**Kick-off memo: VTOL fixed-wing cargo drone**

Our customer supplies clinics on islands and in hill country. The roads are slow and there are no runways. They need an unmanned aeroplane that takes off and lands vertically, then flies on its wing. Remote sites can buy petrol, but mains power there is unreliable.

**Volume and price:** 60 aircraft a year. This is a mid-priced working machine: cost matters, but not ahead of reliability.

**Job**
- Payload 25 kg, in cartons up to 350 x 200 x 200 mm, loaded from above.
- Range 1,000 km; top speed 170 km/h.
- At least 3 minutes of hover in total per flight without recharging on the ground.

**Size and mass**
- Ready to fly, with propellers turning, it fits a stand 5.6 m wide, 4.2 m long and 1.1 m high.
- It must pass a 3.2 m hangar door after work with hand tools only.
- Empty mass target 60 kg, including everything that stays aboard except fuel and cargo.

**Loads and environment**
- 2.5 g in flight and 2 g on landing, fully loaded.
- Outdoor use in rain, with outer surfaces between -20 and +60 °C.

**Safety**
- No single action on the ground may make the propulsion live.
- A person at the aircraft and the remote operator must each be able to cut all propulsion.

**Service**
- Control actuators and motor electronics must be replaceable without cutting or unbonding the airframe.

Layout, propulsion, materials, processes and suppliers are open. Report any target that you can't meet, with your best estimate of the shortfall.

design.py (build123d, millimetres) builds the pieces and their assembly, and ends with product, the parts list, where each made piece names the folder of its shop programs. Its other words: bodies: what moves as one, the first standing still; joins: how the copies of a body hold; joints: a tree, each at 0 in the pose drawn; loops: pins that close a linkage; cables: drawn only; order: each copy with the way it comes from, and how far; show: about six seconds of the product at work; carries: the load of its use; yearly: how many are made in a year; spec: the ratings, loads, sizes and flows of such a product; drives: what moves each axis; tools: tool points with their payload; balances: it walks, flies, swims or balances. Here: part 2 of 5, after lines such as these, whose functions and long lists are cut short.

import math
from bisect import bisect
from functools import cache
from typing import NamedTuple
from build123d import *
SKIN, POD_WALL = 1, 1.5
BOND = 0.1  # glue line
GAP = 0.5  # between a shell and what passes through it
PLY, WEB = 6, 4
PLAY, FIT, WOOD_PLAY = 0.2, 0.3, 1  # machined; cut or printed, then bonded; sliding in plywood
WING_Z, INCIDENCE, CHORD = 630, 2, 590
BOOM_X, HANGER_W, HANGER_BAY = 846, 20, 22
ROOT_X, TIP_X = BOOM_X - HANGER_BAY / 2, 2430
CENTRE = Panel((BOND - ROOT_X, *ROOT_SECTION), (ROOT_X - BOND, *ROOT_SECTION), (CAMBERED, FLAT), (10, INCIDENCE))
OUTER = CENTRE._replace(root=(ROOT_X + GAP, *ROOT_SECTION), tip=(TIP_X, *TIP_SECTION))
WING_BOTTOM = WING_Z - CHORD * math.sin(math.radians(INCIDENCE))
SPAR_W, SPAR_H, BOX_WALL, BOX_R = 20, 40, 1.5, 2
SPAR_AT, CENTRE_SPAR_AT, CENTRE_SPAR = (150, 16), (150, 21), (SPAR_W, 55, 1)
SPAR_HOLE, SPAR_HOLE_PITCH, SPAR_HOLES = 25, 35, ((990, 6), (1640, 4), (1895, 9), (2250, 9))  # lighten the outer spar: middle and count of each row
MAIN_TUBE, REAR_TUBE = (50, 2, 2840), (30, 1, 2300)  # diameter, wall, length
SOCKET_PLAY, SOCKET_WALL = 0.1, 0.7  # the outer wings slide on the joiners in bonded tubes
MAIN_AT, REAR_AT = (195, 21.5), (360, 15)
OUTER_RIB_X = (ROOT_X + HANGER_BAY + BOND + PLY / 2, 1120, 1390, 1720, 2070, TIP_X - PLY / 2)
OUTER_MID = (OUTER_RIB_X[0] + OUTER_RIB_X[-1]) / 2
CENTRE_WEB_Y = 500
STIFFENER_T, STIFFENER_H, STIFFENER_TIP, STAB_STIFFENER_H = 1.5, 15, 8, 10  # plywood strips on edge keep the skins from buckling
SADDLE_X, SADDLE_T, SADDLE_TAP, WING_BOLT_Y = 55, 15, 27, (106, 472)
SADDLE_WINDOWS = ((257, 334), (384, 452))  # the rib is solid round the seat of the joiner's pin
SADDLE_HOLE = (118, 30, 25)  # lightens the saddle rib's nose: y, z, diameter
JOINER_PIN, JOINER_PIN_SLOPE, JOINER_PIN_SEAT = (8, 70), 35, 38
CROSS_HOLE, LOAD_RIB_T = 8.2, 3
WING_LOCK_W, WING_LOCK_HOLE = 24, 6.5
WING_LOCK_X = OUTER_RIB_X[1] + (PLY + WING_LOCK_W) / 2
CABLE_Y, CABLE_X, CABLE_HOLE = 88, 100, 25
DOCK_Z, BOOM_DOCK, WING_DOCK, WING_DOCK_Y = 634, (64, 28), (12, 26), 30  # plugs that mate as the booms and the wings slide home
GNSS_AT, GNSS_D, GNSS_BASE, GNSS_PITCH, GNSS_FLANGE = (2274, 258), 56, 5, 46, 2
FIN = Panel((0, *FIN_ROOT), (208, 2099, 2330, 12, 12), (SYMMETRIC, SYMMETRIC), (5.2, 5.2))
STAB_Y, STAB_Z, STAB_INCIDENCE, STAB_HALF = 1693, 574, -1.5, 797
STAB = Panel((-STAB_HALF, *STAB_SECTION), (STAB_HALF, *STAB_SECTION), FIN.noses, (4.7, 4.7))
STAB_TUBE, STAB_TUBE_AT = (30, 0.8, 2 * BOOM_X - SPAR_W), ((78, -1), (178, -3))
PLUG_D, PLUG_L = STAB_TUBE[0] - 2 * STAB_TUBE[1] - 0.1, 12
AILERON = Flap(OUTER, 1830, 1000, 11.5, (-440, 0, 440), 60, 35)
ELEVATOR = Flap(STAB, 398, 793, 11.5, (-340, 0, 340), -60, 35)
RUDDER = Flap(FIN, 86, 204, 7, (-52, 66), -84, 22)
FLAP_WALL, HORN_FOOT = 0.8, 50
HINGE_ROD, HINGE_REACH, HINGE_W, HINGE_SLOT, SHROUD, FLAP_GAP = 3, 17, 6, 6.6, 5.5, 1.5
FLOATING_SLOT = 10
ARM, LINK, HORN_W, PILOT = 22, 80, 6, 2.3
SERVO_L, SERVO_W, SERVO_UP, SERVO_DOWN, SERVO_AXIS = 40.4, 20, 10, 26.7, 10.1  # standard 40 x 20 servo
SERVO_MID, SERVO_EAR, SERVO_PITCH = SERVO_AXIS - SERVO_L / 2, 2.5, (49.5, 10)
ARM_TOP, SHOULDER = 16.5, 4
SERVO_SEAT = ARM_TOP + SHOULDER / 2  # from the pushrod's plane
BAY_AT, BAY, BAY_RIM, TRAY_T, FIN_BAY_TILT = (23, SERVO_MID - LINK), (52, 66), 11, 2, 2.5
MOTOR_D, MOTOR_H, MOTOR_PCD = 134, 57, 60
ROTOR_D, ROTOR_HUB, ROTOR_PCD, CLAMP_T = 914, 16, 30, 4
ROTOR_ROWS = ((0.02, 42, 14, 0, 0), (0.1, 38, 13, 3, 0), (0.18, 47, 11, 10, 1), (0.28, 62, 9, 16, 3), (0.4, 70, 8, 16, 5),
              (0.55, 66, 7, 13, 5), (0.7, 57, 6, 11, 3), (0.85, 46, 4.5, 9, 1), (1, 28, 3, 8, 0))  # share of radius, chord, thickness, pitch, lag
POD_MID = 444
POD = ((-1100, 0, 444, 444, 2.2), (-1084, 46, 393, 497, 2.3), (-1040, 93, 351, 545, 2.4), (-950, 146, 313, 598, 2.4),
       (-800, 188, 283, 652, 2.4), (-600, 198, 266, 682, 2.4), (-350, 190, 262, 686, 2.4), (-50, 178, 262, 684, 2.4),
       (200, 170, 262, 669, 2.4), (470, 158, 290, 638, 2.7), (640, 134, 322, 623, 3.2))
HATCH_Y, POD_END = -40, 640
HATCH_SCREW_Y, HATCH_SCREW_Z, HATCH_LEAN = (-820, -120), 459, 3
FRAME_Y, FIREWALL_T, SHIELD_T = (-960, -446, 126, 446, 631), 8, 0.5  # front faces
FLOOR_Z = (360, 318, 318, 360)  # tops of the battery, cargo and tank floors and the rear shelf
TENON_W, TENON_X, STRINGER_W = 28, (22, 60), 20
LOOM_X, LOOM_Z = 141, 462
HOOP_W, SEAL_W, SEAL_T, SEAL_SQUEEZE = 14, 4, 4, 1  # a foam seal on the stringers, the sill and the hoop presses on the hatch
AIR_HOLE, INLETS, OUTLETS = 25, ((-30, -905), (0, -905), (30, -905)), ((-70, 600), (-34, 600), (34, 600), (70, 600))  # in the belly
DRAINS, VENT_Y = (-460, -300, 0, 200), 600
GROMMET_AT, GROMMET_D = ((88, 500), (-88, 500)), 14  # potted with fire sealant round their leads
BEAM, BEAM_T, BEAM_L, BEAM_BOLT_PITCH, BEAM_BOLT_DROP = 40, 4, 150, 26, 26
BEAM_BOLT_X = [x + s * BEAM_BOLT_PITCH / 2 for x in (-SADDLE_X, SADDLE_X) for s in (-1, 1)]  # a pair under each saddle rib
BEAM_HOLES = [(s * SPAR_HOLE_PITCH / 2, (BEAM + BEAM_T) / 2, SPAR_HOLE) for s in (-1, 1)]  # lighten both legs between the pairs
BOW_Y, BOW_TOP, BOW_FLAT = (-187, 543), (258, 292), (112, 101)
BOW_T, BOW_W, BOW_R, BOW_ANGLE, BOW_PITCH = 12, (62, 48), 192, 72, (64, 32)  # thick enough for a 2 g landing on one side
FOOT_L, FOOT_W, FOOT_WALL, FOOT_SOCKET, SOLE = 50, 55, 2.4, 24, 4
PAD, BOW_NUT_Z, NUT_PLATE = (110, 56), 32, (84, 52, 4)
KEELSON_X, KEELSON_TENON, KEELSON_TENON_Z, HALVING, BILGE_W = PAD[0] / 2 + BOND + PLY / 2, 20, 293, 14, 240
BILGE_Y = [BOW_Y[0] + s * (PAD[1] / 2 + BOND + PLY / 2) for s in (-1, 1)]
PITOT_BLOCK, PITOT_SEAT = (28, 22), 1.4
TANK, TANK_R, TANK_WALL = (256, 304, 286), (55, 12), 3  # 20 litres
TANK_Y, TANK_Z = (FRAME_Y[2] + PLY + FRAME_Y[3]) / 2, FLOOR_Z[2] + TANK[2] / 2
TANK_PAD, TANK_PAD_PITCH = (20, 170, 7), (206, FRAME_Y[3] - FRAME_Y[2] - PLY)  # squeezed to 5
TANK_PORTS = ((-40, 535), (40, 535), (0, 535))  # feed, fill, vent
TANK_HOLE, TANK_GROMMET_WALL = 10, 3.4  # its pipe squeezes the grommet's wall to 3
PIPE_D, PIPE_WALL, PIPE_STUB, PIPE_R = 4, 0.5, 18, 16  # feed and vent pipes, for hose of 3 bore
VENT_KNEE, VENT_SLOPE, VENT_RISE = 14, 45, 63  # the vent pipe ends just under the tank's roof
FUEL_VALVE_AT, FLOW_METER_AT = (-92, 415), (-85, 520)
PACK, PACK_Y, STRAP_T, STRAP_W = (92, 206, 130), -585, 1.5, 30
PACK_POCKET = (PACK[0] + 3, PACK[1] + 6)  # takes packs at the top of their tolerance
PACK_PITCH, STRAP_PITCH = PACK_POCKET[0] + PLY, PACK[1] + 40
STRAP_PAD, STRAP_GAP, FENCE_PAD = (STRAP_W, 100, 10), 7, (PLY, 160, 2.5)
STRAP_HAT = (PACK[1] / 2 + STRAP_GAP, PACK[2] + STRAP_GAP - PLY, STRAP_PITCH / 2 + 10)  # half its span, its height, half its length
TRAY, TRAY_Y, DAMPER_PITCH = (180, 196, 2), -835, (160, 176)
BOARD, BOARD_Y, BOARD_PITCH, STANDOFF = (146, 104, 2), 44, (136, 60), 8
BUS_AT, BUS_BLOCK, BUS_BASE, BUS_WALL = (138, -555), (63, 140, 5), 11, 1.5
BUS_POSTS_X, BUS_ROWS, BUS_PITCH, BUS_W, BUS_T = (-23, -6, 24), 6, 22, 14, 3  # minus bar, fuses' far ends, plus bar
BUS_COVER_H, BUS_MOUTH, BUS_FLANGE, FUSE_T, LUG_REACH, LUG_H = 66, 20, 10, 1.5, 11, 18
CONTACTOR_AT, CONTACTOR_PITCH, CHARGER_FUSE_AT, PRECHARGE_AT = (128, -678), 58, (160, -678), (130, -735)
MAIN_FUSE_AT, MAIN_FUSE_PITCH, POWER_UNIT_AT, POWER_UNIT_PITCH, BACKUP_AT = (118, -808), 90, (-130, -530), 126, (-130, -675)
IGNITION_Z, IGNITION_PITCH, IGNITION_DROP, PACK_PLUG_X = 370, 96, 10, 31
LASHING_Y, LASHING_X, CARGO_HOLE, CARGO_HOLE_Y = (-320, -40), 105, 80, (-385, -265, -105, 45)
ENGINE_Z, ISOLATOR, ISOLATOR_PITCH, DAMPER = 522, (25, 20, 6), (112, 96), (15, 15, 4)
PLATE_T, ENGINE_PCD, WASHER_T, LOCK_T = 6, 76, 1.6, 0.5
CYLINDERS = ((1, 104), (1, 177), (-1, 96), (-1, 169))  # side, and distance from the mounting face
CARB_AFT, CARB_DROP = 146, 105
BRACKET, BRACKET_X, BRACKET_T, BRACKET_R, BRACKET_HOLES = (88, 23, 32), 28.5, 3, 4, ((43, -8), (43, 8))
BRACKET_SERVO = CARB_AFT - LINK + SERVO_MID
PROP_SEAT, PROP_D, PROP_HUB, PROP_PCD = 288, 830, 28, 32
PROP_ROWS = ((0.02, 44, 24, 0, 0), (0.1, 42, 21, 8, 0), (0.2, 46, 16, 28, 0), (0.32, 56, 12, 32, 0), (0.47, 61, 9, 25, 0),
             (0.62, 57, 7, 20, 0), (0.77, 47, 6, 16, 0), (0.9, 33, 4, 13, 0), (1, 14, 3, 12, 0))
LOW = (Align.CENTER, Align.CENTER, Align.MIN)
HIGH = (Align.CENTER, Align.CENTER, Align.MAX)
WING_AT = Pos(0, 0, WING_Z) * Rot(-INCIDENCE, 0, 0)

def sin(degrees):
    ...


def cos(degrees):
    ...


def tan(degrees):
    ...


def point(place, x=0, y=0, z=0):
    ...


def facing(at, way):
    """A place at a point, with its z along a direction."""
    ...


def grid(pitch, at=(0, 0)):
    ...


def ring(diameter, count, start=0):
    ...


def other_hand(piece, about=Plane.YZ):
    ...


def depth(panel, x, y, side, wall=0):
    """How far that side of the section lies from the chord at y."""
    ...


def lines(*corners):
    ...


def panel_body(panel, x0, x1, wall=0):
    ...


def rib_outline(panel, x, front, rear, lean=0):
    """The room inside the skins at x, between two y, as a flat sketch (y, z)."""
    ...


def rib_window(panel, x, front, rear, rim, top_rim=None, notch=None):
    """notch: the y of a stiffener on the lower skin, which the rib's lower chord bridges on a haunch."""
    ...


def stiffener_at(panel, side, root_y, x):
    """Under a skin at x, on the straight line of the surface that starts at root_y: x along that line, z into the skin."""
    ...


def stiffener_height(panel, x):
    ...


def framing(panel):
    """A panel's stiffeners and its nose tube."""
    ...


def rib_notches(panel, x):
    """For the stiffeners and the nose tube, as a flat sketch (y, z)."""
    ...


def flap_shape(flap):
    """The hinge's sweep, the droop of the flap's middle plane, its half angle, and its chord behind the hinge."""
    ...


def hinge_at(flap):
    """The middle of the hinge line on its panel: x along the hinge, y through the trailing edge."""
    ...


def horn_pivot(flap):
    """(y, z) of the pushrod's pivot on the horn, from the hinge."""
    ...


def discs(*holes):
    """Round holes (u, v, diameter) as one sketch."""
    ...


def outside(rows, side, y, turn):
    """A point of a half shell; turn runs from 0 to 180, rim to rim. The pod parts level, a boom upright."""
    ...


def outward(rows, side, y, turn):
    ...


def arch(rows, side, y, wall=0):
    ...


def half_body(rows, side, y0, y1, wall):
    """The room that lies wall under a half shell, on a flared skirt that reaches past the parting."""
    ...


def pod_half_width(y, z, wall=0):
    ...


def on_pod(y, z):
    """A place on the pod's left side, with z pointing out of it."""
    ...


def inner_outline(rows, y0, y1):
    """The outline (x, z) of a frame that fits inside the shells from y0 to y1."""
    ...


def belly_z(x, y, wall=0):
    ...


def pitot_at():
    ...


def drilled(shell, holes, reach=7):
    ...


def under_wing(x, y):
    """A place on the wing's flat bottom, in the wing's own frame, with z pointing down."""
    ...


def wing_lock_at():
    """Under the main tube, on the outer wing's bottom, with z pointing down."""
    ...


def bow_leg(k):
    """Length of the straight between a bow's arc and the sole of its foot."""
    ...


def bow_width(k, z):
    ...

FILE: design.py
def landing_bow(k):
    """A leaf spring, rolled from hard aluminium plate."""
    with BuildPart() as bow:
        with BuildSketch(Plane.XZ):
            with BuildLine():
                toes = []
                for inset in (0, BOW_T):
                    top = Line((0, -inset), (BOW_FLAT[k], -inset))
                    knee = JernArc(top @ 1, top % 1, BOW_R + BOW_T - inset, -BOW_ANGLE)
                    toes.append(PolarLine(knee @ 1, bow_leg(k), -BOW_ANGLE) @ 1)
                Line(*toes)
                Line((0, 0), (0, -BOW_T))
            make_face()
            mirror(about=Plane.YZ)
        extrude(amount=BOW_W[0], both=True)
        with BuildSketch(Plane.YZ):
            Polygon(*((s * bow_width(k, z) / 2, z) for s, z in ((1, 1), (-1, 1), (-1, -BOW_TOP[k] - 1), (1, -BOW_TOP[k] - 1))), align=None)
        extrude(amount=500, both=True, mode=Mode.INTERSECT)
        with Locations(*grid(BOW_PITCH)):
            Hole(6.6 / 2)
    return bow.part


def make_front_bow():
    return landing_bow(0)


def make_rear_bow():
    return landing_bow(1)


def make_foot():
    """A shoe on the end of a leg, which is too hard to be bent into a foot"""
    socket = Pos(0, 0, SOLE) * Rot(0, BOW_ANGLE - 90, 0) * Pos(BOW_T / 2, 0)
    with BuildPart() as foot:
        with BuildSketch(Plane(socket).offset(FOOT_SOCKET)):
            RectangleRounded(BOW_T + 2 * FOOT_WALL, FOOT_W, FOOT_WALL)
        extrude(amount=-2 * FOOT_SOCKET)
        split(bisect_by=Plane.XY)
        with BuildSketch():
            RectangleRounded(FOOT_L, BOW_W[1], 4, align=(Align.MIN, Align.CENTER))
        extrude(amount=BOW_T)
        with Locations(socket):
            Box(BOW_T + FIT, FOOT_W - 2 * FOOT_WALL, FOOT_SOCKET, align=LOW, mode=Mode.SUBTRACT)
    return foot.part


# ---------------------------------------------------------------- bought drives

def blade_section(x, chord, thickness, pitch, lag, z):
    """A lens with blunt edges, its leading edge toward +y."""
    def at(along, up):
        return x, along * cos(pitch) - up * sin(pitch) - lag, z + along * sin(pitch) + up * cos(pitch) - lag * tan(pitch)

    edge = thickness * min(thickness / 40, 0.4)
    faces = [Edge.make_bezier(at(s * chord / 2, s * edge), at(chord / 5, s * (thickness - edge)), at(-s * chord / 2, s * edge)) for s in (1, -1)]
    return Wire([faces[0], *lines(faces[0] @ 1, faces[1] @ 0), faces[1], *lines(faces[1] @ 1, faces[0] @ 0)])


def propeller(rows, diameter, hub, hub_d, holes):
    """Two blades along x on a hub that stands on z = 0; turning anticlockwise it pulls toward +z."""
    blade = Solid.make_loft([blade_section(share * diameter / 2, *sizes, hub / 2) for share, *sizes in rows])
    with BuildPart() as whole:
        Cylinder(hub_d / 2, hub, rotation=(0, 0, 90), align=LOW)
        with PolarLocations(0, 2):
            add(blade)
        extrude(discs((0, 0, 10.1), *holes), amount=hub, mode=Mode.SUBTRACT)
    return whole.part


@cache
def make_anticlockwise_rotor():
    return propeller(ROTOR_ROWS, ROTOR_D, ROTOR_HUB, 54, [(*at, 4.3) for at in ring(ROTOR_PCD, 4, 45)])


def make_clockwise_rotor():
    return other_hand(make_anticlockwise_rotor(), Plane.XZ)


def make_pusher_propeller():
    return propeller(PROP_ROWS, PROP_D, PROP_HUB, 58, [(*at, 5.3) for at in ring(PROP_PCD, 6)])


def make_motor_stator():
    hub = MOTOR_H - 12
    with BuildPart() as stator:
        Cylinder(MOTOR_D / 2 - 3, 9, align=LOW)
        chamfer(stator.edges().sort_by(Axis.Z)[0], 4)
        with PolarLocations(48, 8):  # vents
            Cylinder(8, 20, mode=Mode.SUBTRACT)
        Cylinder(36, hub, align=LOW)
        with Locations((0, 0, hub - 16)):
            with PolarLocations(46, 18):  # wound teeth
                Box(27, 10, 30)
        with Locations((0, 0, hub)):  # two ball bearings
            Hole(15.1 / 2, hub - 10)
        with Locations(*ring(MOTOR_PCD, 4, 45)):
            Cylinder(5 / 2, 10, align=LOW, mode=Mode.SUBTRACT)
    return stator.part


def make_motor_bell():
    rim, crown = MOTOR_D / 2, MOTOR_H - 3
    with BuildPart() as bell:
        with BuildSketch(Plane.XZ):
            Polygon((0, 10.1), (7.5, 10.1), (7.5, crown - 8.9), (22, crown - 8.9), (22, crown - 4), (rim - 6.8, crown - 4), (rim - 6.8, 10),
                    (rim, 10), (rim, 41), (rim - 1, 42), (rim, 43), (rim, crown - 4), (rim - 4, crown), (26, crown), (24, MOTOR_H), (5, MOTOR_H),
                    (5, MOTOR_H + ROTOR_HUB + 2), (4, MOTOR_H + ROTOR_HUB + 3), (0, MOTOR_H + ROTOR_HUB + 3), align=None)
        revolve(axis=Axis.Z)
        with Locations(*((*at, MOTOR_H) for at in ring(ROTOR_PCD, 4, 45))):
            Hole(4 / 2, 10.5)
    return bell.part


def cylinder_at(side, aft):
    """On the crank, with z out along that cylinder."""
    return Pos(0, 0, aft) * Rot(0, 90 * side, 0)


def make_engine():
    """Flat four with a starter-generator on its back; the carburettor and silencers hang below"""
    with BuildPart() as barrel:
        Cylinder(24, 122, align=LOW)
        with BuildSketch(*(Plane.XY.offset(z) for z in range(50, 121, 7))):
            RectangleRounded(68, 72, 14)
        extrude(amount=2.5)
        with Locations((0, 0, 122)):
            with GridLocations(1, 9, 1, 7):  # head fins
                Box(56, 3, 14, align=LOW)
            Cylinder(12, 14, align=LOW)
            with GridLocations(46, 46, 2, 2):  # head bolts
                Cylinder(4.2, 17, align=LOW)
    with BuildPart() as engine:
        with BuildSketch(Plane.XZ):
            Polygon((0, 0), (46, 0), (46, 12), (48, 12), (48, 52), (34, 58), (34, 226), (27, 244), (25, PROP_SEAT - 20.1), (0, PROP_SEAT - 20.1),
                    align=None)
        revolve(axis=Axis.Z)
        with BuildSketch(Plane.XY.offset(66)):
            RectangleRounded(88, 80, 16)
            Rectangle(8, 92)  # the crankcase's split flange
        extrude(amount=162)
        with Locations(*(cylinder_at(*at) for at in CYLINDERS)):
            add(barrel.part)
        with Locations(*((side * 64, 66, 147) for side in (1, -1))):  # silencers
            Cylinder(20, 140)
            Cylinder(8, 100, align=LOW)
        with Locations(*((side * 64, 36, aft) for side, aft in CYLINDERS)):
            Cylinder(10, 40, rotation=(90, 0, 0))
        with Locations((0, 38, CARB_AFT)):
            Box(36, CARB_DROP - 22, 36, align=(Align.CENTER, Align.MIN, Align.CENTER))
        with Locations((0, CARB_DROP, CARB_AFT)):
            Cylinder(7, 2 * (BRACKET_X + ARM_TOP) - 7.2, rotation=(0, 90, 0))
            Cylinder(6.1 / 2, 100, rotation=(0, 90, 0), mode=Mode.SUBTRACT)
        with Locations((0, 0, 200)):  # main bearings
            Cylinder(20.1 / 2, PROP_SEAT, align=LOW, mode=Mode.SUBTRACT)
        with Locations(*ring(ENGINE_PCD, 6)):
            Cylinder(5 / 2, 11, align=LOW, mode=Mode.SUBTRACT)
    return engine.part


def make_plug_cap():
    with BuildPart() as cap:
        Cylinder(7, 14, align=LOW)
        Cylinder(4.5, 30, align=LOW)
    return cap.part


def make_crankshaft():
    with BuildPart() as crank:
        with BuildSketch(Plane.XZ):
            Polygon((0, 200.1), (10, 200.1), (10, PROP_SEAT - 20), (31, PROP_SEAT - 20), (31, PROP_SEAT - 3), (28, PROP_SEAT), (5, PROP_SEAT),
                    (5, PROP_SEAT + PROP_HUB + 6), (4, PROP_SEAT + PROP_HUB + 7), (0, PROP_SEAT + PROP_HUB + 7), align=None)
        revolve(axis=Axis.Z)
        with Locations(*((*at, PROP_SEAT) for at in ring(PROP_PCD, 6))):
            Hole(5 / 2, 15)
    return crank.part


def lever(shaft_d, shaft_l):
    """An arm along y on a shaft, with its top at ARM_TOP and an M3 hole for the pushrod's pivot."""
    with BuildPart() as arm:
        with BuildSketch(Plane.XY.offset(ARM_TOP)):
            SlotCenterPoint((0, ARM / 2), (0, ARM), 7)
            Circle(5.5)
            with Locations((0, ARM)):
                Circle(3 / 2, mode=Mode.SUBTRACT)
        extrude(amount=-3.5)
        with Locations((0, 0, ARM_TOP)):
            Cylinder(shaft_d / 2, shaft_l, align=HIGH)
    return arm.part


def make_carburettor_lever():
    return lever(6, 40)


def make_servo_output():
    return lever(5.9, 10.4)  # 25-tooth spline


def make_servo_case():
    with BuildPart() as case:
        with BuildSketch(Plane.XY.offset(-SERVO_DOWN)):
            with Locations((SERVO_MID, 0)):
                RectangleRounded(SERVO_L, SERVO_W, 1)
        extrude(amount=SERVO_DOWN + SERVO_UP)
        with BuildSketch():
            with Locations((SERVO_MID, 0)):
                RectangleRounded(54.5, SERVO_W - 1, 1.5)
            with Locations(*grid(SERVO_PITCH, (SERVO_MID, 0))):
                Circle(3.4 / 2, mode=Mode.SUBTRACT)
        extrude(amount=SERVO_EAR)
        Cylinder(6.5, SERVO_UP + 2.9, align=LOW)
        with Locations((0, 0, 6)):
            Cylinder(6 / 2, 10, align=LOW, mode=Mode.SUBTRACT)
    return case.part


def make_pushrod():
    with BuildPart() as rod:
        Cylinder(1.5, LINK, rotation=(90, 0, 0))
        with GridLocations(1, LINK - 14, 1, 2):
            Cylinder(1.8, 12, rotation=(90, 0, 0))
        with GridLocations(1, LINK, 1, 2):  # ball links
            Cylinder(3.6, SHOULDER - PLAY)
            Hole(4.1 / 2)
    return rod.part


# ---------------------------------------------------------------- pod frame

def frame_faces(k):
    return FRAME_Y[k], FRAME_Y[k] + (FIREWALL_T if k == 4 else PLY)


def stringer_edge(y):
    return pod_half_width(y, POD_MID - PLY / 2, POD_WALL + BOND)


def ignition_spots():
    return [(s * IGNITION_PITCH / 2, IGNITION_Z) for s in (-1, 1)]


def firewall_openings():
    """Each is filled: by a screw, a grommet or the fuel valve."""
    return discs(*((*at, 6.6) for at in grid(ISOLATOR_PITCH, (0, ENGINE_Z))), *((*at, GROMMET_D) for at in GROMMET_AT),
                 *((*at, 5.5) for at in ignition_spots()), (*FUEL_VALVE_AT, 12.5))


def pod_frame(k, window=None):
    """A bulkhead with mortises for the floors and notches for the stringers; window: height of its middle, width, height."""
    front, rear = frame_faces(k)
    with BuildPart() as frame:
        with BuildSketch(Plane.XZ):
            add(inner_outline(POD, front, rear))
            mortises = [(s * x, FLOOR_Z[floor] - PLY / 2) for floor, x in zip((k, k - 1), TENON_X) if 0 <= floor < 4 for s in (1, -1)]
            with Locations(*mortises):
                Rectangle(TENON_W + FIT, PLY + FIT, mode=Mode.SUBTRACT)
            if k < 4:
                inner = min(map(stringer_edge, (front, rear))) - STRINGER_W - BOND / 2
                with Locations((inner + STRINGER_W, POD_MID), (-inner - STRINGER_W, POD_MID)):
                    Rectangle(2 * STRINGER_W, PLY + FIT, mode=Mode.SUBTRACT)
                if front < HATCH_Y:  # the hatch's seal passes here
                    with Locations(*((s * (inner + 2 * STRINGER_W - SEAL_W), POD_MID + SEAL_T) for s in (1, -1))):
                        Rectangle(2 * STRINGER_W, PLY + FIT, mode=Mode.SUBTRACT)
                with Locations((0, window[0])):
                    RectangleRounded(*window[1:], 40, mode=Mode.SUBTRACT)
            else:
                add(firewall_openings(), mode=Mode.SUBTRACT)
            if k in (1, 2):
                with Locations((KEELSON_X, KEELSON_TENON_Z), (-KEELSON_X, KEELSON_TENON_Z)):
                    Rectangle(PLY + FIT, KEELSON_TENON + FIT, mode=Mode.SUBTRACT)
            if k in (2, 3):
                with Locations((0, WING_BOTTOM - GAP)):
                    Rectangle(400, 100, align=(Align.CENTER, Align.MIN), mode=Mode.SUBTRACT)
                add(discs(*((x, WING_BOTTOM - BEAM_BOLT_DROP, 5.5) for x in BEAM_BOLT_X), (LOOM_X, LOOM_Z, 14), (-LOOM_X, LOOM_Z, 14)), mode=Mode.SUBTRACT)
        extrude(amount=rear - front, dir=(0, 1, 0))
    return frame.part


def make_nose_frame():
    return pod_frame(0, (465, 170, 160))


def make_cargo_frame():
    return pod_frame(1, (505, 280, 220))


def make_main_frame():
    return pod_frame(2, (450, 180, 180))


def make_rear_frame():
    return pod_frame(3, (472, 170, 164))


def make_firewall():
    return pod_frame(4)


def make_heat_shield():
    with BuildPart() as shield:
        with BuildSketch(Plane.XZ):
            add(inner_outline(POD, frame_faces(4)[1], POD_END))
            add(firewall_openings(), mode=Mode.SUBTRACT)
        extrude(amount=SHIELD_T, dir=(0, 1, 0))
    return shield.part


def pod_floor(k, holes):
    """The floor behind frame k, with two tenons at each end; its top is z = 0."""
    front, rear = frame_faces(k)[1], FRAME_Y[k + 1]
    edge = [(pod_half_width(y, FLOOR_Z[k] - PLY, POD_WALL + BOND), y) for y in (front + (rear - front) * i / 24 for i in range(25))]
    with BuildPart() as floor:
        with BuildSketch():
            with BuildLine():
                Spline(*edge)
                Polyline(edge[-1], (0, rear), (0, front), edge[0])
            make_face()
            with Locations(*zip(TENON_X, (front, rear))):
                Rectangle(TENON_W, 2 * PLY)
            mirror(about=Plane.YZ)
            add(holes, mode=Mode.SUBTRACT)
        extrude(amount=PLY, dir=(0, 0, -1))
    return floor.part


def strap_spots():
    return grid((PACK_PITCH, STRAP_PITCH), (0, PACK_Y))


def unit_spots():
    """The screws of the contactor, the main fuse and the power unit."""
    units = (CONTACTOR_AT, CONTACTOR_PITCH), (MAIN_FUSE_AT, MAIN_FUSE_PITCH), (POWER_UNIT_AT, POWER_UNIT_PITCH)
    return [(x, y + s * pitch / 2) for (x, y), pitch in units for s in (-1, 1)]


def make_battery_floor():
    tee_nuts = [(*at, 5.5) for at in strap_spots() + unit_spots()]
    with BuildSketch() as holes:
        add(discs(*tee_nuts, *((*at, 4.5) for at in grid(DAMPER_PITCH, (0, TRAY_Y))), (0, TRAY_Y, 156)))
        with Locations((PACK_PITCH / 2, PACK_Y), (-PACK_PITCH / 2, PACK_Y)):  # cooling air reaches the packs' undersides
            SlotOverall(160, 58, rotation=90)
    return pod_floor(0, holes.sketch)


def bow_nut_holes(k):
    """A socket reaches the bow's nuts through the floor."""
    return [(*at, 18) for at in grid(BOW_PITCH, (0, BOW_Y[k]))]


def make_cargo_floor():
    with BuildSketch() as slots:
        with Locations(*((s * LASHING_X, y) for s in (1, -1) for y in LASHING_Y)):
            SlotOverall(34, 6, rotation=90)
        add(discs(*bow_nut_holes(0), *((0, y, CARGO_HOLE) for y in CARGO_HOLE_Y)))
    return pod_floor(1, slots.sketch)


def make_tank_floor():
    return pod_floor(2, discs((0, TANK_Y - 75, 126), (0, TANK_Y + 75, 126)))


def make_rear_shelf():
    return pod_floor(3, discs((SADDLE_X, WING_BOLT_Y[1], 16), (-SADDLE_X, WING_BOLT_Y[1], 16), (0, VENT_Y, 10),
                              *((*at, AIR_HOLE) for at in OUTLETS), *bow_nut_holes(1)))


def make_stringer():
    edge = [(stringer_edge(y), y) for y in (FRAME_Y[0] + (FRAME_Y[4] - FRAME_Y[0]) * i / 100 for i in range(101))]
    inner = [(x - STRINGER_W, y) for x, y in edge]
    with BuildPart() as stringer:
        with BuildSketch():
            with BuildLine():
                Spline(*edge)
                Spline(*inner)
                Line(edge[0], inner[0])
                Line(edge[-1], inner[-1])
            make_face()
        extrude(amount=PLY / 2, both=True)
    return stringer.part


def make_keelson():
    """On edge under the cargo floor, it carries the front bow's load to the frames at its ends."""
    front, rear, top = frame_faces(1)[1], FRAME_Y[2], FLOOR_Z[1] - PLY - BOND
    edge = [(y, belly_z(KEELSON_X + PLY / 2, y, POD_WALL + BOND)) for y in (front + (rear - front) * i / 12 for i in range(13))]
    with BuildPart() as keelson:
        with BuildSketch(Plane.YZ):
            with BuildLine():
                Spline(*edge)
                Polyline(edge[-1], (rear, top), (front, top), edge[0])
            make_face()
            with Locations((front, KEELSON_TENON_Z), (rear, KEELSON_TENON_Z)):
                Rectangle(2 * PLY, KEELSON_TENON)
            with Locations(*((y, top) for y in BILGE_Y)):
                Rectangle(PLY + FIT, 2 * HALVING + FIT, mode=Mode.SUBTRACT)
            with Locations(*((y, top) for y in LASHING_Y)):
                Rectangle(30, 5, mode=Mode.SUBTRACT)
        extrude(amount=PLY / 2, both=True)
    return keelson.part


def make_bilge_former():
    """Halved over the keelsons before and behind the front hardpoint, it takes a landing on one foot."""
    top = FLOOR_Z[1] - PLY - BOND
    with BuildPart() as former:
        with BuildSketch(Plane.XZ):
            add(inner_outline(POD, BILGE_Y[0] - PLY / 2, BILGE_Y[1] + PLY / 2))
            with Locations((0, top)):
                Rectangle(BILGE_W, 100, align=(Align.CENTER, Align.MAX), mode=Mode.INTERSECT)
            with Locations((KEELSON_X, top - HALVING), (-KEELSON_X, top - HALVING)):
                Rectangle(PLY + FIT, 100, align=(Align.CENTER, Align.MAX), mode=Mode.SUBTRACT)
        extrude(amount=PLY / 2, both=True)
    return former.part


def band(outer, inner):
    """The strip between two runs of points."""
    return Face(Wire([Edge.make_spline(outer), *lines(outer[-1], inner[-1]), Edge.make_spline(inner), *lines(inner[0], outer[0])]))


def rim_line(inset, end):
    """Seen from above, the left half of the hatch's rim from the nose to y = end, so far inside the outer face."""
    nose = POD[0][0]
    rim = [(outside(POD, 1, y, 0), outward(POD, 1, y, 0)) for y in (nose + (end - nose) * (k / 30) ** 2 for k in range(1, 31))]
    return [Vector(BOND / 2, nose + inset), *(Vector(spot.X, spot.Y) - normal * inset for spot, normal in rim)]


def make_nose_sill():
    """Carries the stringers on round the nose, behind the hatch's seam."""
    with BuildPart() as sill:
        with BuildSketch():
            halves = [rim_line(POD_WALL + PLAY + inset, FRAME_Y[0] + 5) for inset in (0, HOOP_W)]
            add(band(*([*(Vector(-p.X, p.Y) for p in half[:0:-1]), *half] for half in halves)))
            with Locations((0, FRAME_Y[0])):
                Rectangle(400, 100, align=(Align.CENTER, Align.MIN), mode=Mode.SUBTRACT)
        extrude(amount=PLY / 2, both=True)
    return sill.part


def make_sill_seal():
    with BuildPart() as seal:
        extrude(band(*(rim_line(POD_WALL - SEAL_SQUEEZE + inset, HATCH_Y - PLAY) for inset in (0, SEAL_W))), amount=SEAL_T / 2, both=True)
    return seal.part


def pod_arch(y, walls, thickness, foot):
    """Under the top of the pod, between two depths; it stands at the height foot, and runs aft from y = 0."""
    with BuildPart() as piece:
        with BuildSketch(Plane.XZ):
            add(band(*([Vector(p.X, p.Z) for p in arch(POD, 1, y + thickness, wall)] for wall in walls)))
            with Locations((0, foot)):
                Rectangle(500, 100, align=(Align.CENTER, Align.MAX), mode=Mode.SUBTRACT)
        extrude(amount=thickness, dir=(0, 1, 0))
    return piece.part


def make_hatch_hoop():
    return pod_arch(HATCH_Y, (POD_WALL + BOND, POD_WALL + HOOP_W), PLY, POD_MID + PLY / 2 + BOND)


def make_hoop_seal():
    return pod_arch(HATCH_Y - SEAL_T, (POD_WALL - SEAL_SQUEEZE, POD_WALL - SEAL_SQUEEZE + SEAL_W), SEAL_T, POD_MID + PLY / 2 + SEAL_T + BOND)


def make_wing_beam():
    """Angle with its corner on the x axis: one leg under the wing, the other against a frame."""
    with BuildPart() as beam:
        with BuildSketch(Plane.YZ):
            Polygon((0, 0), (BEAM, 0), (BEAM, BEAM_T), (BEAM_T, BEAM_T), (BEAM_T, BEAM), (0, BEAM), align=None)
        extrude(amount=BEAM_L / 2, both=True)
        with Locations((SADDLE_X, BEAM / 2), (-SADDLE_X, BEAM / 2)):
            Hole(9 / 2)
        extrude(discs(*BEAM_HOLES), amount=BEAM_T, mode=Mode.SUBTRACT)
        extrude(Plane.XZ * discs(*BEAM_HOLES, *((x, BEAM_BOLT_DROP, 5.5) for x in BEAM_BOLT_X)), amount=-BEAM_T, mode=Mode.SUBTRACT)
    return beam.part


def bow_saddle(k):
    """Between a bow's flat top, which is z = 0, and the round belly."""
    with BuildPart() as saddle:
        with BuildSketch():
            RectangleRounded(*PAD, 8)
            with Locations(*grid(BOW_PITCH)):
                Circle(6.6 / 2, mode=Mode.SUBTRACT)
        extrude(amount=40)
        add(Pos(0, -BOW_Y[k], -BOW_TOP[k]) * half_body(POD, -1, BOW_Y[k] - 40, BOW_Y[k] + 40, -BOND), mode=Mode.SUBTRACT)
    return saddle.part

def hardpoint(k):
    """Fills the bilge between the belly and the floor above a bow; the nut plate lies in its trough."""
    top = FLOOR_Z[1 + 2 * k] - PLY - BOND - BOW_TOP[k]
    with BuildPart() as block:
        with BuildSketch():
            RectangleRounded(*PAD, 8)
            RegularPolygon(22, 6, rotation=30, mode=Mode.SUBTRACT)
            with Locations(*grid(BOW_PITCH)):
                Circle(6.6 / 2, mode=Mode.SUBTRACT)
        extrude(amount=top)
        add(Pos(0, -BOW_Y[k], -BOW_TOP[k]) * half_body(POD, -1, BOW_Y[k] - 40, BOW_Y[k] + 40, POD_WALL + BOND), mode=Mode.INTERSECT)
        with Locations((0, 0, BOW_NUT_Z - NUT_PLATE[2])):
            Box(NUT_PLATE[0] + 1, 2 * PAD[1], top, align=LOW, mode=Mode.SUBTRACT)
    return block.part


def make_nut_plate():
    """Spreads the pull of a bow's four bolts over its hardpoint."""
    with BuildPart() as plate:
        with BuildSketch():
            RectangleRounded(*NUT_PLATE[:2], 6)
            RectangleRounded(36, 28, 6, mode=Mode.SUBTRACT)
            with Locations(*grid(BOW_PITCH)):
                Circle(6.6 / 2, mode=Mode.SUBTRACT)
        extrude(amount=-NUT_PLATE[2])
    return plate.part


def make_front_saddle():
    return bow_saddle(0)


def make_rear_saddle():
    return bow_saddle(1)


def make_front_hardpoint():
    return hardpoint(0)


def make_rear_hardpoint():
    return hardpoint(1)


def hatch_block_at(y):
    """On a hatch screw's axis, just inside the hatch: x level and pointing out, z up."""
    screw = Plane(on_pod(y, HATCH_SCREW_Z))
    return Plane(screw.origin - screw.z_dir * (POD_WALL + BOND), (screw.z_dir.X, screw.z_dir.Y, 0), (0, 0, 1)).location


def make_hatch_block():
    drop = HATCH_SCREW_Z - POD_MID - PLY / 2 - BOND
    with BuildPart() as block:
        with BuildSketch(Plane.XZ):
            ledge = SEAL_T + GAP - drop  # the seal passes under it
            Polygon((-16, -drop), (-SEAL_W, -drop), (-SEAL_W, ledge), (0, ledge + SEAL_W), (0, 0), (-8 * tan(HATCH_LEAN) - BOND, 8), (-16, 8), align=None)
        extrude(amount=8, both=True)
        with Locations(Rot(0, 90 - HATCH_LEAN, 0)):
            Cylinder(5 / 2, 22, mode=Mode.SUBTRACT)
    return block.part


def make_pitot_block():
    with BuildPart() as block:
        Cylinder(PITOT_BLOCK[0] / 2, 2 * PITOT_BLOCK[1])
        add(pitot_at().inverse() * half_body(POD, -1, POD[0][0], POD[4][0], POD_WALL + BOND), mode=Mode.INTERSECT)
        Hole(7 / 2)
    return block.part


def tank_body(wall=0):
    with BuildPart() as body:
        with BuildSketch(Plane.XZ):
            RectangleRounded(TANK[0] - 2 * wall, TANK[2] - 2 * wall, TANK_R[0] - wall)
        extrude(amount=TANK[1] / 2 - wall, both=True)
        fillet(body.edges().group_by(Axis.Y)[0] + body.edges().group_by(Axis.Y)[-1], TANK_R[1] - wall)
    return body.part


def tank_ports():
    return [facing((x, TANK[1] / 2, z - TANK_Z), (0, 1, 0)) for x, z in TANK_PORTS]


def make_fuel_tank():
    with BuildPart() as tank:
        add(tank_body())
        add(tank_body(TANK_WALL), mode=Mode.SUBTRACT)
        with Locations(*tank_ports()):
            Cylinder(TANK_HOLE / 2, 4 * TANK_WALL, mode=Mode.SUBTRACT)
    return tank.part


def make_feed_pipe():
    return tube(PIPE_D, PIPE_WALL, 2 * PIPE_STUB)


def make_vent_pipe():
    """It passes the tank's rear wall at the origin, and rises inside."""
    with BuildPart() as pipe:
        with BuildLine(Plane.YZ):
            FilletPolyline((PIPE_STUB, 0), (-VENT_KNEE, 0), (-VENT_KNEE - VENT_RISE / tan(VENT_SLOPE), VENT_RISE), radius=PIPE_R)
        with BuildSketch(Plane.XZ.offset(-PIPE_STUB)):
            Circle(PIPE_D / 2)
            Circle(PIPE_D / 2 - PIPE_WALL, mode=Mode.SUBTRACT)
        sweep()
    return pipe.part


def make_tank_pad():
    with BuildPart() as pad:
        Box(*TANK_PAD, align=LOW)
    return pad.part


def make_battery_fence():
    with BuildPart() as fence:
        with BuildSketch():
            RectangleRounded(2 * PACK_PITCH + PLY, STRAP_PITCH + 24, 8)
            with GridLocations(PACK_PITCH, 1, 2, 1):
                Rectangle(*PACK_POCKET, mode=Mode.SUBTRACT)
            add(discs(*((x, y - PACK_Y, 4.5) for x, y in strap_spots())), mode=Mode.SUBTRACT)
        extrude(amount=PLY)
    return fence.part


def make_battery_strap():
    """A hat over one pack; its feet stand on z = 0."""
    half, top, end = STRAP_HAT
    with BuildPart() as strap:
        with BuildSketch(Plane.XZ) as section:
            Polygon((0, top), (half, top), (half, 0), (end, 0), (end, STRAP_T), (half + STRAP_T, STRAP_T), (half + STRAP_T, top + STRAP_T),
                    (0, top + STRAP_T), align=None)
            for corner, radius in (((half, top), 1), ((half + STRAP_T, STRAP_T), 1), ((half, 0), 2), ((half + STRAP_T, top + STRAP_T), 2)):
                fillet(section.vertices().sort_by_distance(corner)[0], radius * STRAP_T)
            mirror(about=Plane.YZ)
        extrude(amount=STRAP_W / 2, both=True)
        with GridLocations(STRAP_PITCH, 1, 2, 1):
            Hole(4.5 / 2)
    return strap.part


def make_strap_pad():
    with BuildPart() as pad:
        Box(*STRAP_PAD, align=LOW)
    return pad.part


def make_fence_pad():
    with BuildPart() as pad:
        Box(*FENCE_PAD, align=LOW)
    return pad.part


def make_avionics_tray():
    with BuildPart() as tray:
        with BuildSketch():
            RectangleRounded(*TRAY[:2], 10)
            add(discs(*((*at, 4.5) for at in grid(DAMPER_PITCH)), *((*at, 3.4) for at in grid(BOARD_PITCH, (0, BOARD_Y)))), mode=Mode.SUBTRACT)
            with Locations((0, BOARD_Y)):
                RectangleRounded(116, 80, 10, mode=Mode.SUBTRACT)
        extrude(amount=TRAY[2])
    return tray.part


def make_carrier_board():
    with BuildPart() as board:
        with BuildSketch():
            Rectangle(*BOARD[:2])
            with Locations(*grid(BOARD_PITCH)):
                Circle(3.2 / 2, mode=Mode.SUBTRACT)
        extrude(amount=BOARD[2])
    return board.part


def bus_posts(*columns):
    """Front to rear: the feed, the four controllers, the power unit. The middle column has only the controllers' fuses."""
    rows = [BUS_PITCH * (k - (BUS_ROWS - 1) / 2) for k in range(BUS_ROWS)]
    return [(BUS_POSTS_X[k], y) for k in columns or range(3) for y in (rows[1:-1] if k == 1 else rows)]


def bus_cover_screws():
    reach = BUS_BLOCK[1] / 2 + GAP + BUS_WALL + BUS_FLANGE / 2
    return (0, -reach), (0, reach + BUS_MOUTH)


def make_bus_block():
    """Thermoset: the only insulator that the terminals clamp."""
    with BuildPart() as block:
        with BuildSketch():
            Rectangle(*BUS_BLOCK[:2])
            with Locations(*bus_posts()):
                Circle(6.6 / 2, mode=Mode.SUBTRACT)
        extrude(amount=-BUS_BLOCK[2])
    return block.part


def bus_outline(inset=0, flanges=0):
    """The cover's outside, seen from above."""
    wall = GAP + BUS_WALL - inset
    return Pos(0, BUS_MOUTH / 2) * Face.make_rect(BUS_BLOCK[0] + 2 * wall, BUS_BLOCK[1] + BUS_MOUTH + 2 * (wall + flanges))


def make_bus_base():
    """Carries the block on z = 0, and keeps the terminals' nuts from turning."""
    with BuildPart() as base:
        with BuildSketch() as outline:
            add(bus_outline(flanges=BUS_FLANGE))
            fillet(outline.vertices(), 3)
            with Locations(*bus_posts()):
                RegularPolygon(5 + PLAY, 6, major_radius=False, mode=Mode.SUBTRACT)
            with Locations((sum(BUS_POSTS_X[1:]) / 2, 0)):
                SlotOverall(BUS_BLOCK[1] - 10, 11, rotation=90, mode=Mode.SUBTRACT)
            with Locations((0, (BUS_BLOCK[1] + BUS_MOUTH) / 2 - 3)):
                RectangleRounded(BUS_BLOCK[0] - 4, BUS_MOUTH + 2, 3, mode=Mode.SUBTRACT)
            with Locations(*bus_cover_screws()):
                Circle(PILOT / 2, mode=Mode.SUBTRACT)
        extrude(amount=-BUS_BASE)
        with BuildSketch(Plane.XY.offset(-BUS_BASE)):  # a ledge under each nut
            with Locations(*bus_posts()):
                Circle(7)
                Circle(6.6 / 2, mode=Mode.SUBTRACT)
        extrude(amount=BUS_BASE - WASHER_T - 5.4)
        with Locations(*bus_posts()):
            Hole((12 + GAP) / 2, WASHER_T + PLAY)
    return base.part


def make_bus_cover():
    """Roofs every terminal; the feeds come in through its front, and the other leads leave by the mouth behind the last row."""
    with BuildPart() as cover:
        extrude(bus_outline(flanges=BUS_FLANGE), amount=TRAY_T)
        extrude(bus_outline(), amount=BUS_COVER_H)
        extrude(bus_outline(BUS_WALL), amount=BUS_COVER_H - BUS_WALL, mode=Mode.SUBTRACT)
        with BuildSketch(Plane.XZ.offset(BUS_BLOCK[1] / 2)):
            with Locations(*((x, 0) for x in BUS_POSTS_X[::2])):
                SlotOverall(2 * BUS_COVER_H - 8, 11, rotation=90)
        extrude(amount=2 * BUS_FLANGE, mode=Mode.SUBTRACT)
        with BuildSketch():
            with Locations((0, (BUS_BLOCK[1] + BUS_MOUTH) / 2)):
                RectangleRounded(BUS_BLOCK[0] - 6, BUS_MOUTH - 6, 3)
            with Locations((BUS_POSTS_X[0], BUS_BLOCK[1] / 2 + BUS_MOUTH + 5)):  # the leads slip in through this slit
                Rectangle(7, 2 * BUS_FLANGE)
            with Locations(*bus_cover_screws()):
                Circle(3.2 / 2)
        extrude(amount=BUS_COVER_H, mode=Mode.SUBTRACT)
    return cover.part


def bolted_strip(width, thickness, pitch, count):
    with BuildPart() as strip:
        with BuildSketch():
            RectangleRounded(width, pitch * (count - 1) + width, 3)
            with GridLocations(1, pitch, 1, count):
                Circle(6.6 / 2, mode=Mode.SUBTRACT)
        extrude(amount=thickness)
    return strip.part


def make_bus_bar():
    return bolted_strip(BUS_W, BUS_T, BUS_PITCH, BUS_ROWS)


def make_engine_plate():
    """In the engine's frame: the engine's back lies on z = 0."""
    with BuildPart() as plate:
        with BuildSketch() as outline:
            Rectangle(ISOLATOR_PITCH[0] + 28, ISOLATOR_PITCH[1] + 28)
            Rectangle(108, CARB_DROP + 20, align=(Align.CENTER, Align.MIN))
            fillet(outline.vertices(), 7)
            add(discs((0, 0, 52), (0, CARB_DROP - 18, 48), *((*at, 5.5) for at in ring(ENGINE_PCD, 6)), *((*at, 6.6) for at in grid(ISOLATOR_PITCH)),
                      *((*at, 4) for at in bracket_spots())), mode=Mode.SUBTRACT)
        extrude(amount=-PLATE_T)
    return plate.part


def bracket_spots():
    return [(s * x, CARB_DROP + y) for s in (1, -1) for x, y in BRACKET_HOLES]


def make_servo_bracket():
    """Its foot stands on z = 0 and points to +x; the servo's ears lie on x = 0."""
    length, foot, width = BRACKET
    with BuildPart() as bracket:
        with BuildSketch(Plane.XZ) as section:
            Polygon((-BRACKET_T, 0), (foot, 0), (foot, BRACKET_T), (0, BRACKET_T), (0, length), (-BRACKET_T, length), align=None)
            fillet(section.vertices().sort_by_distance((0, BRACKET_T))[0], BRACKET_R)
            fillet(section.vertices().sort_by_distance((-BRACKET_T, 0))[0], BRACKET_R + BRACKET_T)
        extrude(amount=width / 2, both=True)
        with BuildSketch(Plane.ZY):
            with Locations((BRACKET_SERVO, 0)):
                add(servo_cutout(3))
        extrude(amount=BRACKET_T, mode=Mode.SUBTRACT)
        with Locations(*((x - BRACKET_X, y) for x, y in BRACKET_HOLES)):
            Hole(4.5 / 2)
    return bracket.part


# ---------------------------------------------------------------- wing and stabiliser frames

def spar_holes(x):
    """The box spar, and the joiners or their sockets where they reach as far as x; all are bonded in."""
    outer = x > ROOT_X
    with BuildSketch() as holes:
        with Locations(SPAR_AT if outer else CENTRE_SPAR_AT):
            Rectangle(SPAR_W + FIT, (SPAR_H if outer else CENTRE_SPAR[1]) + FIT)
        for (diameter, _, length), at in ((MAIN_TUBE, MAIN_AT), (REAR_TUBE, REAR_AT)):
            if x < length / 2:
                with Locations(at):
                    Circle((diameter + FIT + (SOCKET_PLAY + 2 * SOCKET_WALL) * outer) / 2)
    return holes.sketch


def dock_hole(y, size):
    at = point(WING_AT.inverse(), 0, y, DOCK_Z)
    with BuildSketch() as hole:
        with Locations(Location((at.Y, at.Z), INCIDENCE)):
            Rectangle(size[0] + FIT, size[1] + FIT)
    return hole.sketch


def rib(panel, x, ends, thickness, holes, windows, rim=9):
    """Cut to fit at its thinner, outboard face; a window over or under a stiffener keeps clear of its notch."""
    face = x + thickness / 2
    above, below = ([stiffener_at(panel, side, y, x).position.Y for side, y in framing(panel)[0] if side == skin] for skin in (1, -1))
    with BuildPart() as piece:
        with BuildSketch(Plane.YZ):
            add(rib_outline(panel, face, *ends))
            add(holes, mode=Mode.SUBTRACT)
            add(rib_notches(panel, x), mode=Mode.SUBTRACT)
            for front, rear in windows:
                top_rim = stiffener_height(panel, x) + PLY if any(front < y < rear for y in above) else rim
                notch = next((y for y in below if front < y < rear), None)
                add(rib_window(panel, face, front, rear, rim, top_rim, notch), mode=Mode.SUBTRACT)
        extrude(amount=thickness / 2, both=True)
    return piece.part


def web_front(flap, x):
    """The y at which a rib at x meets the flap's web on the chord, and the web's lean."""
    sweep, droop, _, _ = flap_shape(flap)
    at = point(hinge_at(flap), 0, -HINGE_REACH - WEB)
    return at.Y + (x - at.X) * tan(sweep) - at.Z * tan(droop), droop


def make_centre_rib():
    return rib(CENTRE, 0, (0, CENTRE_WEB_Y - BOND), PLY, spar_holes(0), ((30, 128), (250, 330), (388, 440)))


def make_root_rib():
    """Ends the centre wing, and carries the sockets for the boom and the outer wing."""
    holes = spar_holes(0) + dock_hole(CABLE_Y, BOOM_DOCK) + dock_hole(WING_DOCK_Y, WING_DOCK)
    return rib(CENTRE, 0, (0, CENTRE_WEB_Y - BOND), PLY, holes, ((388, 440),))


def joiner_pin_at(x):
    """On the main joiner's axis, with z toward the mouth of the pin's hole."""
    return Pos(x, *MAIN_AT) * Rot(-90 - JOINER_PIN_SLOPE, 0, 0)


def make_saddle_rib():
    with BuildPart() as saddle:
        holes = spar_holes(0) + discs(SADDLE_HOLE)
        add(rib(CENTRE, 0, (WING_BOLT_Y[0] - 14, WING_BOLT_Y[1] + 14), SADDLE_T, holes, SADDLE_WINDOWS, rim=7))
        for y in WING_BOLT_Y:
            with Locations(under_wing(0, y)):
                Hole(8 / 2, SADDLE_TAP)
                Hole(6.8 / 2, SADDLE_TAP + 2)
        with Locations(joiner_pin_at(0) * Pos(0, 0, JOINER_PIN_SEAT)):
            Box(SADDLE_T, 12, 40, align=LOW, mode=Mode.SUBTRACT)
            Hole((JOINER_PIN[0] + BOND) / 2, JOINER_PIN_SEAT + JOINER_PIN[1] / 2)
    return saddle.part


def outer_rib(k, thickness=PLY):
    x = OUTER_RIB_X[k]
    holes = spar_holes(x) if k else spar_holes(x) + dock_hole(WING_DOCK_Y, WING_DOCK)
    windows = ((50 + 8 * k, 128), (250 - 3 * k, 334 - 4 * k), *[(170, 214)] * (x > MAIN_TUBE[2] / 2))
    return rib(OUTER, x, (0, *web_front(AILERON, x + thickness / 2)), thickness, holes, windows)


def make_wing_rib_a():
    return outer_rib(0)


def make_wing_rib_b():
    return outer_rib(1)


def make_wing_rib_c():
    """Aluminium: the end of the main joiner bears here."""
    return outer_rib(2, LOAD_RIB_T)


def make_wing_rib_d():
    return outer_rib(3)


def make_wing_rib_e():
    return outer_rib(4)


def make_wing_rib_f():
    return outer_rib(5)


def make_stabiliser_rib():
    holes = discs(*((*at, STAB_TUBE[0] + FIT) for at in STAB_TUBE_AT))
    return rib(STAB, 0, (0, *web_front(ELEVATOR, 0)), WEB, holes, ((204, 254),), rim=8)


def stiffener(panel, x0, x1):
    """Its bonded edge lies on z = 0, about the origin."""
    with BuildPart() as strip:
        with BuildSketch(Plane.XZ):
            half = (x1 - x0) / 2 - WOOD_PLAY
            Polygon((half, 0), (-half, 0), (-half, -stiffener_height(panel, x0)), (half, -stiffener_height(panel, x1)), align=None)
        extrude(amount=STIFFENER_T / 2, both=True)
    return strip.part


def ribbed_span(panel):
    """From the outer face of its first rib to that of its last."""
    return OUTER_RIB_X[0] - PLY / 2 if panel is OUTER else panel.root[0], panel.tip[0]


def make_centre_stiffener():
    return stiffener(CENTRE, *ribbed_span(CENTRE))


def make_outer_stiffener():
    return stiffener(OUTER, *ribbed_span(OUTER))


def make_stabiliser_stiffener():
    return stiffener(STAB, *ribbed_span(STAB))


def nose_tube(panel):
    """Both skins lap on to it, in a bed of adhesive."""
    x0, x1 = ribbed_span(panel)
    return tube(*framing(panel)[1], round(x1 - x0) - 2 * WOOD_PLAY)


def make_centre_nose_tube():
    return nose_tube(CENTRE)


def make_outer_nose_tube():
    return nose_tube(OUTER)


def make_stabiliser_nose_tube():
    return nose_tube(STAB)


def wedge_room(flap, y):
    """Half the room between the skins, y behind the hinge."""
    half_angle = flap_shape(flap)[2]
    return (flap.radius - SKIN - BOND) / cos(half_angle) - y * tan(half_angle)


def hinge_web(flap, length):
    """The rear spar, which carries the hinges; the origin is on the hinge line."""
    with BuildPart() as web:
        with Locations((0, -HINGE_REACH - WEB / 2)):
            Box(length, WEB, 2 * wedge_room(flap, -HINGE_REACH))
    return web.part


def make_aileron_web():
    return hinge_web(AILERON, TIP_X - OUTER_RIB_X[0] + 5)


def make_elevator_web():
    return hinge_web(ELEVATOR, 2 * STAB_HALF)


def make_rudder_web():
    spots = [(x, point(hinge_at(RUDDER), x, -HINGE_REACH)) for x in ((RUDDER.length - 30) * k / 6 for k in range(-3, 4))]
    edge = [(x, depth(FIN, at.X, at.Y, 1, SKIN + BOND)) for x, at in spots]
    with BuildPart() as web:
        with BuildSketch(Plane.XZ.offset(HINGE_REACH)):
            Polygon(*((x, -z) for x, z in edge), *edge[::-1], align=None)
        extrude(amount=WEB)
    return web.part


def make_centre_web():
    above, below = (depth(CENTRE, 0, CENTRE_WEB_Y + WEB, side, SKIN + BOND) for side in (1, -1))
    with BuildPart() as web:
        with Locations((0, WEB / 2, -below)):
            Box(2 * CENTRE.tip[0], WEB, above + below, align=LOW)
    return web.part


def make_trailing_rib():
    """Closes the wing at each end of an aileron."""
    with BuildPart() as piece:
        with BuildSketch(Plane.YZ):
            Polygon(*((y, s * wedge_room(AILERON, y)) for y, s in ((-HINGE_REACH, -1), (75, -1), (75, 1), (-HINGE_REACH, 1))), align=None)
        extrude(amount=WEB / 2, both=True)
    return piece.part


def box_section(width, height, wall=BOX_WALL):
    with BuildSketch() as section:
        RectangleRounded(width, height, BOX_R)
        RectangleRounded(width - 2 * wall, height - 2 * wall, BOX_R - wall, mode=Mode.SUBTRACT)
    return section.sketch


def wing_spar(length, *section):
    with BuildPart() as spar:
        extrude(Plane.YZ * box_section(*section), amount=length / 2, both=True)
    return spar.part


def make_centre_spar():
    return wing_spar(2 * CENTRE.tip[0], *CENTRE_SPAR)


def outer_spar_holes():
    """(place on the outside, diameter)"""
    row = [x - OUTER_MID + SPAR_HOLE_PITCH * (k - (count - 1) / 2) for x, count in SPAR_HOLES for k in range(count)]
    return [(facing((x, s * SPAR_W / 2, 0), (0, s, 0)), SPAR_HOLE) for x in row for s in (1, -1)]


def make_outer_spar():
    return drilled(wing_spar(OUTER_RIB_X[-1] - OUTER_RIB_X[0] + PLY, SPAR_W, SPAR_H), outer_spar_holes())


def tube(diameter, wall, length):
    with BuildPart() as piece:
        with BuildSketch(Plane.YZ):
            Circle(diameter / 2)
            Circle(diameter / 2 - wall, mode=Mode.SUBTRACT)
        extrude(amount=length / 2, both=True)
    return piece.part


def joiner_holes():
    """(place on the outside, diameter): for the wing locks, the booms' cross bolts and the saddle ribs' pins."""
    axes = [(facing((s * WING_LOCK_X, 0, 0), (0, 0, -1)), WING_LOCK_HOLE) for s in (1, -1)]
    for s, turn in ((s, Rot(angle, 0, 0)) for s in (1, -1) for angle in (0, 180)):
        axes += [(facing((s * BOOM_X, 0, 0), (0, 1, 0)) * turn, CROSS_HOLE),
                 (Pos(-tube_centres()[0]) * WING_AT * joiner_pin_at(s * SADDLE_X) * turn, JOINER_PIN[0] + BOND)]
    return [(axis * Pos(0, 0, MAIN_TUBE[0] / 2), diameter) for axis, diameter in axes]


def make_main_joiner():
    """Carries the wing's bending, and the booms' pitching as a torque tube."""
    return drilled(tube(*MAIN_TUBE), joiner_holes())


def make_rear_joiner():
    return tube(*REAR_TUBE)


def socket_span(k):
    """The main socket (0) runs from rib A through rib C, the rear one (1) through rib B: its middle and its length."""
    start, end = ribbed_span(OUTER)[0], OUTER_RIB_X[2 - k] + PLY + BOND
    return (start + end) / 2, end - start


def make_main_socket():
    middle, length = socket_span(0)
    lock = facing((WING_LOCK_X - middle, 0, -MAIN_TUBE[0] / 2), (0, 0, -1))
    return drilled(tube(MAIN_TUBE[0] + SOCKET_PLAY + 2 * SOCKET_WALL, SOCKET_WALL, length), [(lock, WING_LOCK_HOLE)])


def make_rear_socket():
    return tube(REAR_TUBE[0] + SOCKET_PLAY + 2 * SOCKET_WALL, SOCKET_WALL, socket_span(1)[1])


def make_stabiliser_tube():
    return tube(*STAB_TUBE)


def make_tube_plug():
    with BuildPart() as plug:
        Cylinder(PLUG_D / 2, PLUG_L, align=HIGH)
        chamfer(plug.edges().filter_by(GeomType.CIRCLE).sort_by(Axis.Z)[-1], 0.5)
        Hole(5 / 2)
    return plug.part


def make_wing_lock_block():
    """Stands on the lower skin against a rib; the tip of its screw enters a hole in the main joiner, which serves as the jig while both are bonded."""
    centre = point(wing_lock_at().inverse(), WING_LOCK_X, *MAIN_AT).length - SKIN - BOND
    with BuildPart() as block:
        Box(WING_LOCK_W - BOND, 40, 16, align=LOW)
        with Locations((0, 0, centre)):
            Cylinder((MAIN_TUBE[0] + SOCKET_PLAY + FIT) / 2 + SOCKET_WALL, 40, rotation=(0, 90, 0), mode=Mode.SUBTRACT)
        Hole(6 / 2)
    return block.part


def on_wing(panel, x, y):
    """A place on the upper skin, with z square to it."""
    z = depth(panel, x, y, 1)
    along, aft = Vector(1, 0, depth(panel, x + 1, y, 1) - z), Vector(0, 0.1, depth(panel, x, y + 0.1, 1) - z)
    return Plane((x, y, z), along, along.cross(aft)).location


def make_antenna_base():
    with BuildPart() as base:
        with Locations((0, 0, GNSS_BASE)):
            Cylinder(GNSS_D / 2 + 8, 10, align=HIGH)
        chamfer(base.edges().sort_by(Axis.Z)[-1], 2.5)
        Hole(10 / 2)
        with Locations(*ring(GNSS_PITCH, 2)):
            Hole(4 / 2)
        add(on_wing(OUTER, *GNSS_AT).inverse() * panel_body(OUTER, GNSS_AT[0] - 60, GNSS_AT[0] + 60, -BOND), mode=Mode.SUBTRACT)
    return base.part


# ---------------------------------------------------------------- control surfaces

def flap_section(flap):
    """A hollow wedge (y, z) with a round nose and a web that carries the bore for the hinge rod;
    in ailerons and elevators a second web backs the heel of the horn's foot."""
    half_angle = flap_shape(flap)[2]
    with BuildSketch() as section:
        for radius, end, mode in ((flap.radius, 0.5, Mode.ADD), (flap.radius - FLAP_WALL, 1, Mode.SUBTRACT)):
            y, z, tail = radius * sin(half_angle), radius * cos(half_angle), radius / sin(half_angle) - end / tan(half_angle)
            with BuildLine():
                ThreePointArc((y, z), (-radius, 0), (y, -z))
                Polyline((y, -z), (tail, -end), (tail, end), (y, z))
            make_face(mode=mode)
        Rectangle(FLAP_WALL, 2 * flap.radius - FLAP_WALL)
        if flap is not RUDDER:
            with Locations((HORN_FOOT, 0)):
                Rectangle(FLAP_WALL, 2 * (flap.radius - HORN_FOOT * tan(half_angle)) - FLAP_WALL)
        Circle(HINGE_ROD / 2 + 1.2)
        Circle((HINGE_ROD + PLAY) / 2, mode=Mode.SUBTRACT)
    return section.sketch


def hinge_slots(flap):
    """The middle hinge locates an aileron or elevator; at the outer ones it grows and shrinks freely along its steel rod."""
    with BuildSketch() as slots:
        for x in flap.hinges:
            with Locations((x, -10)):
                RectangleRounded(FLOATING_SLOT if x and flap is not RUDDER else HINGE_SLOT, 36, 2.8)
    return slots.sketch


def control_surface(flap):
    with BuildPart() as piece:
        extrude(Plane.YZ * flap_section(flap), amount=flap.length / 2, both=True)
        extrude(Rot(flap_shape(flap)[2], 0, 0) * hinge_slots(flap), amount=20, both=True, mode=Mode.SUBTRACT)
    return piece.part


def make_aileron():
    return control_surface(AILERON)


def make_elevator():
    return control_surface(ELEVATOR)


def make_rudder():
    return control_surface(RUDDER)


def hinge_rod(flap):
    with BuildPart() as rod:
        Cylinder(HINGE_ROD / 2, flap.length - 4, rotation=(0, 90, 0))
    return rod.part


def make_aileron_rod():
    return hinge_rod(AILERON)


def make_elevator_rod():
    return hinge_rod(ELEVATOR)


def make_rudder_rod():
    return hinge_rod(RUDDER)


def make_hinge_bracket():
    with BuildPart() as bracket:
        with BuildSketch(Plane.YZ):
            Circle(4.5)
            Rectangle(HINGE_REACH, 7, align=(Align.MAX, Align.CENTER))
            Circle((HINGE_ROD + BOND) / 2, mode=Mode.SUBTRACT)
        extrude(amount=HINGE_W / 2, both=True)
        with Locations((-HINGE_W / 2, -HINGE_REACH)):
            Box(18, 4, 12, align=(Align.MIN, Align.MIN, Align.CENTER))
    return bracket.part


def horn(flap, length):
    """Bonded under a flap on a foot of that length; the origin is on the hinge line."""
    seat, (y, z) = -flap.radius - BOND, horn_pivot(flap)
    with BuildPart() as piece:
        with BuildSketch(Plane.YZ):
            Polygon((2, seat), (2, seat - 2), (y - 4, z + 3), (y + 3, z - 4), (length - 2, seat - 2), (length - 2, seat), align=None)
            with Locations((y, z)):
                Circle(5)
                Circle(4 / 2, mode=Mode.SUBTRACT)
        extrude(amount=HORN_W / 2, both=True)
        with Locations((0, 2 + length / 2, seat)):
            Box(22, length, 2, align=HIGH)
    return piece.part


def make_horn():
    return horn(AILERON, HORN_FOOT)


def make_rudder_horn():
    return horn(RUDDER, 30)


def servo_cutout(hole):
    with BuildSketch() as cutout:
        Rectangle(SERVO_L + 0.5, SERVO_W + 0.5)
        with Locations(*grid(SERVO_PITCH)):
            Circle(hole / 2)
    return cutout.sketch


def bay_screws():
    return grid((BAY[0] + BAY_RIM, BAY[1] + BAY_RIM))


def make_servo_bay_ring():
    with BuildPart() as frame:
        with BuildSketch():
            RectangleRounded(BAY[0] + 2 * BAY_RIM, BAY[1] + 2 * BAY_RIM, 5)
            RectangleRounded(*BAY, 4, mode=Mode.SUBTRACT)
            with Locations(*bay_screws()):
                Circle(PILOT / 2, mode=Mode.SUBTRACT)
        extrude(amount=7)
    return frame.part


@cache
def make_left_servo_tray():
    """The bay's cover, which carries the servo; z = 0 lies on the skin."""
    seat, axis = SERVO_SEAT - BAY_AT[0], AILERON.radius
    with BuildPart() as tray:
        with BuildSketch():
            RectangleRounded(BAY[0] + 2 * BAY_RIM, BAY[1] + 2 * BAY_RIM, 5)
            with Locations(*bay_screws()):
                Circle(3.2 / 2, mode=Mode.SUBTRACT)
            with Locations((GAP - BAY_AT[0], -SERVO_MID)):  # the arm and the pushrod's end swing in here
                RectangleRounded(12.5, 42, 2, mode=Mode.SUBTRACT)
        extrude(amount=-TRAY_T)
        with BuildSketch(Plane.YZ.offset(seat)):
            Rectangle(BAY[1] - 4, axis + SERVO_W / 2, align=(Align.CENTER, Align.MIN))
            with Locations((0, axis)):
                add(servo_cutout(PILOT), mode=Mode.SUBTRACT)
        extrude(amount=9)
    return tray.part


def make_right_servo_tray():
    return other_hand(make_left_servo_tray())
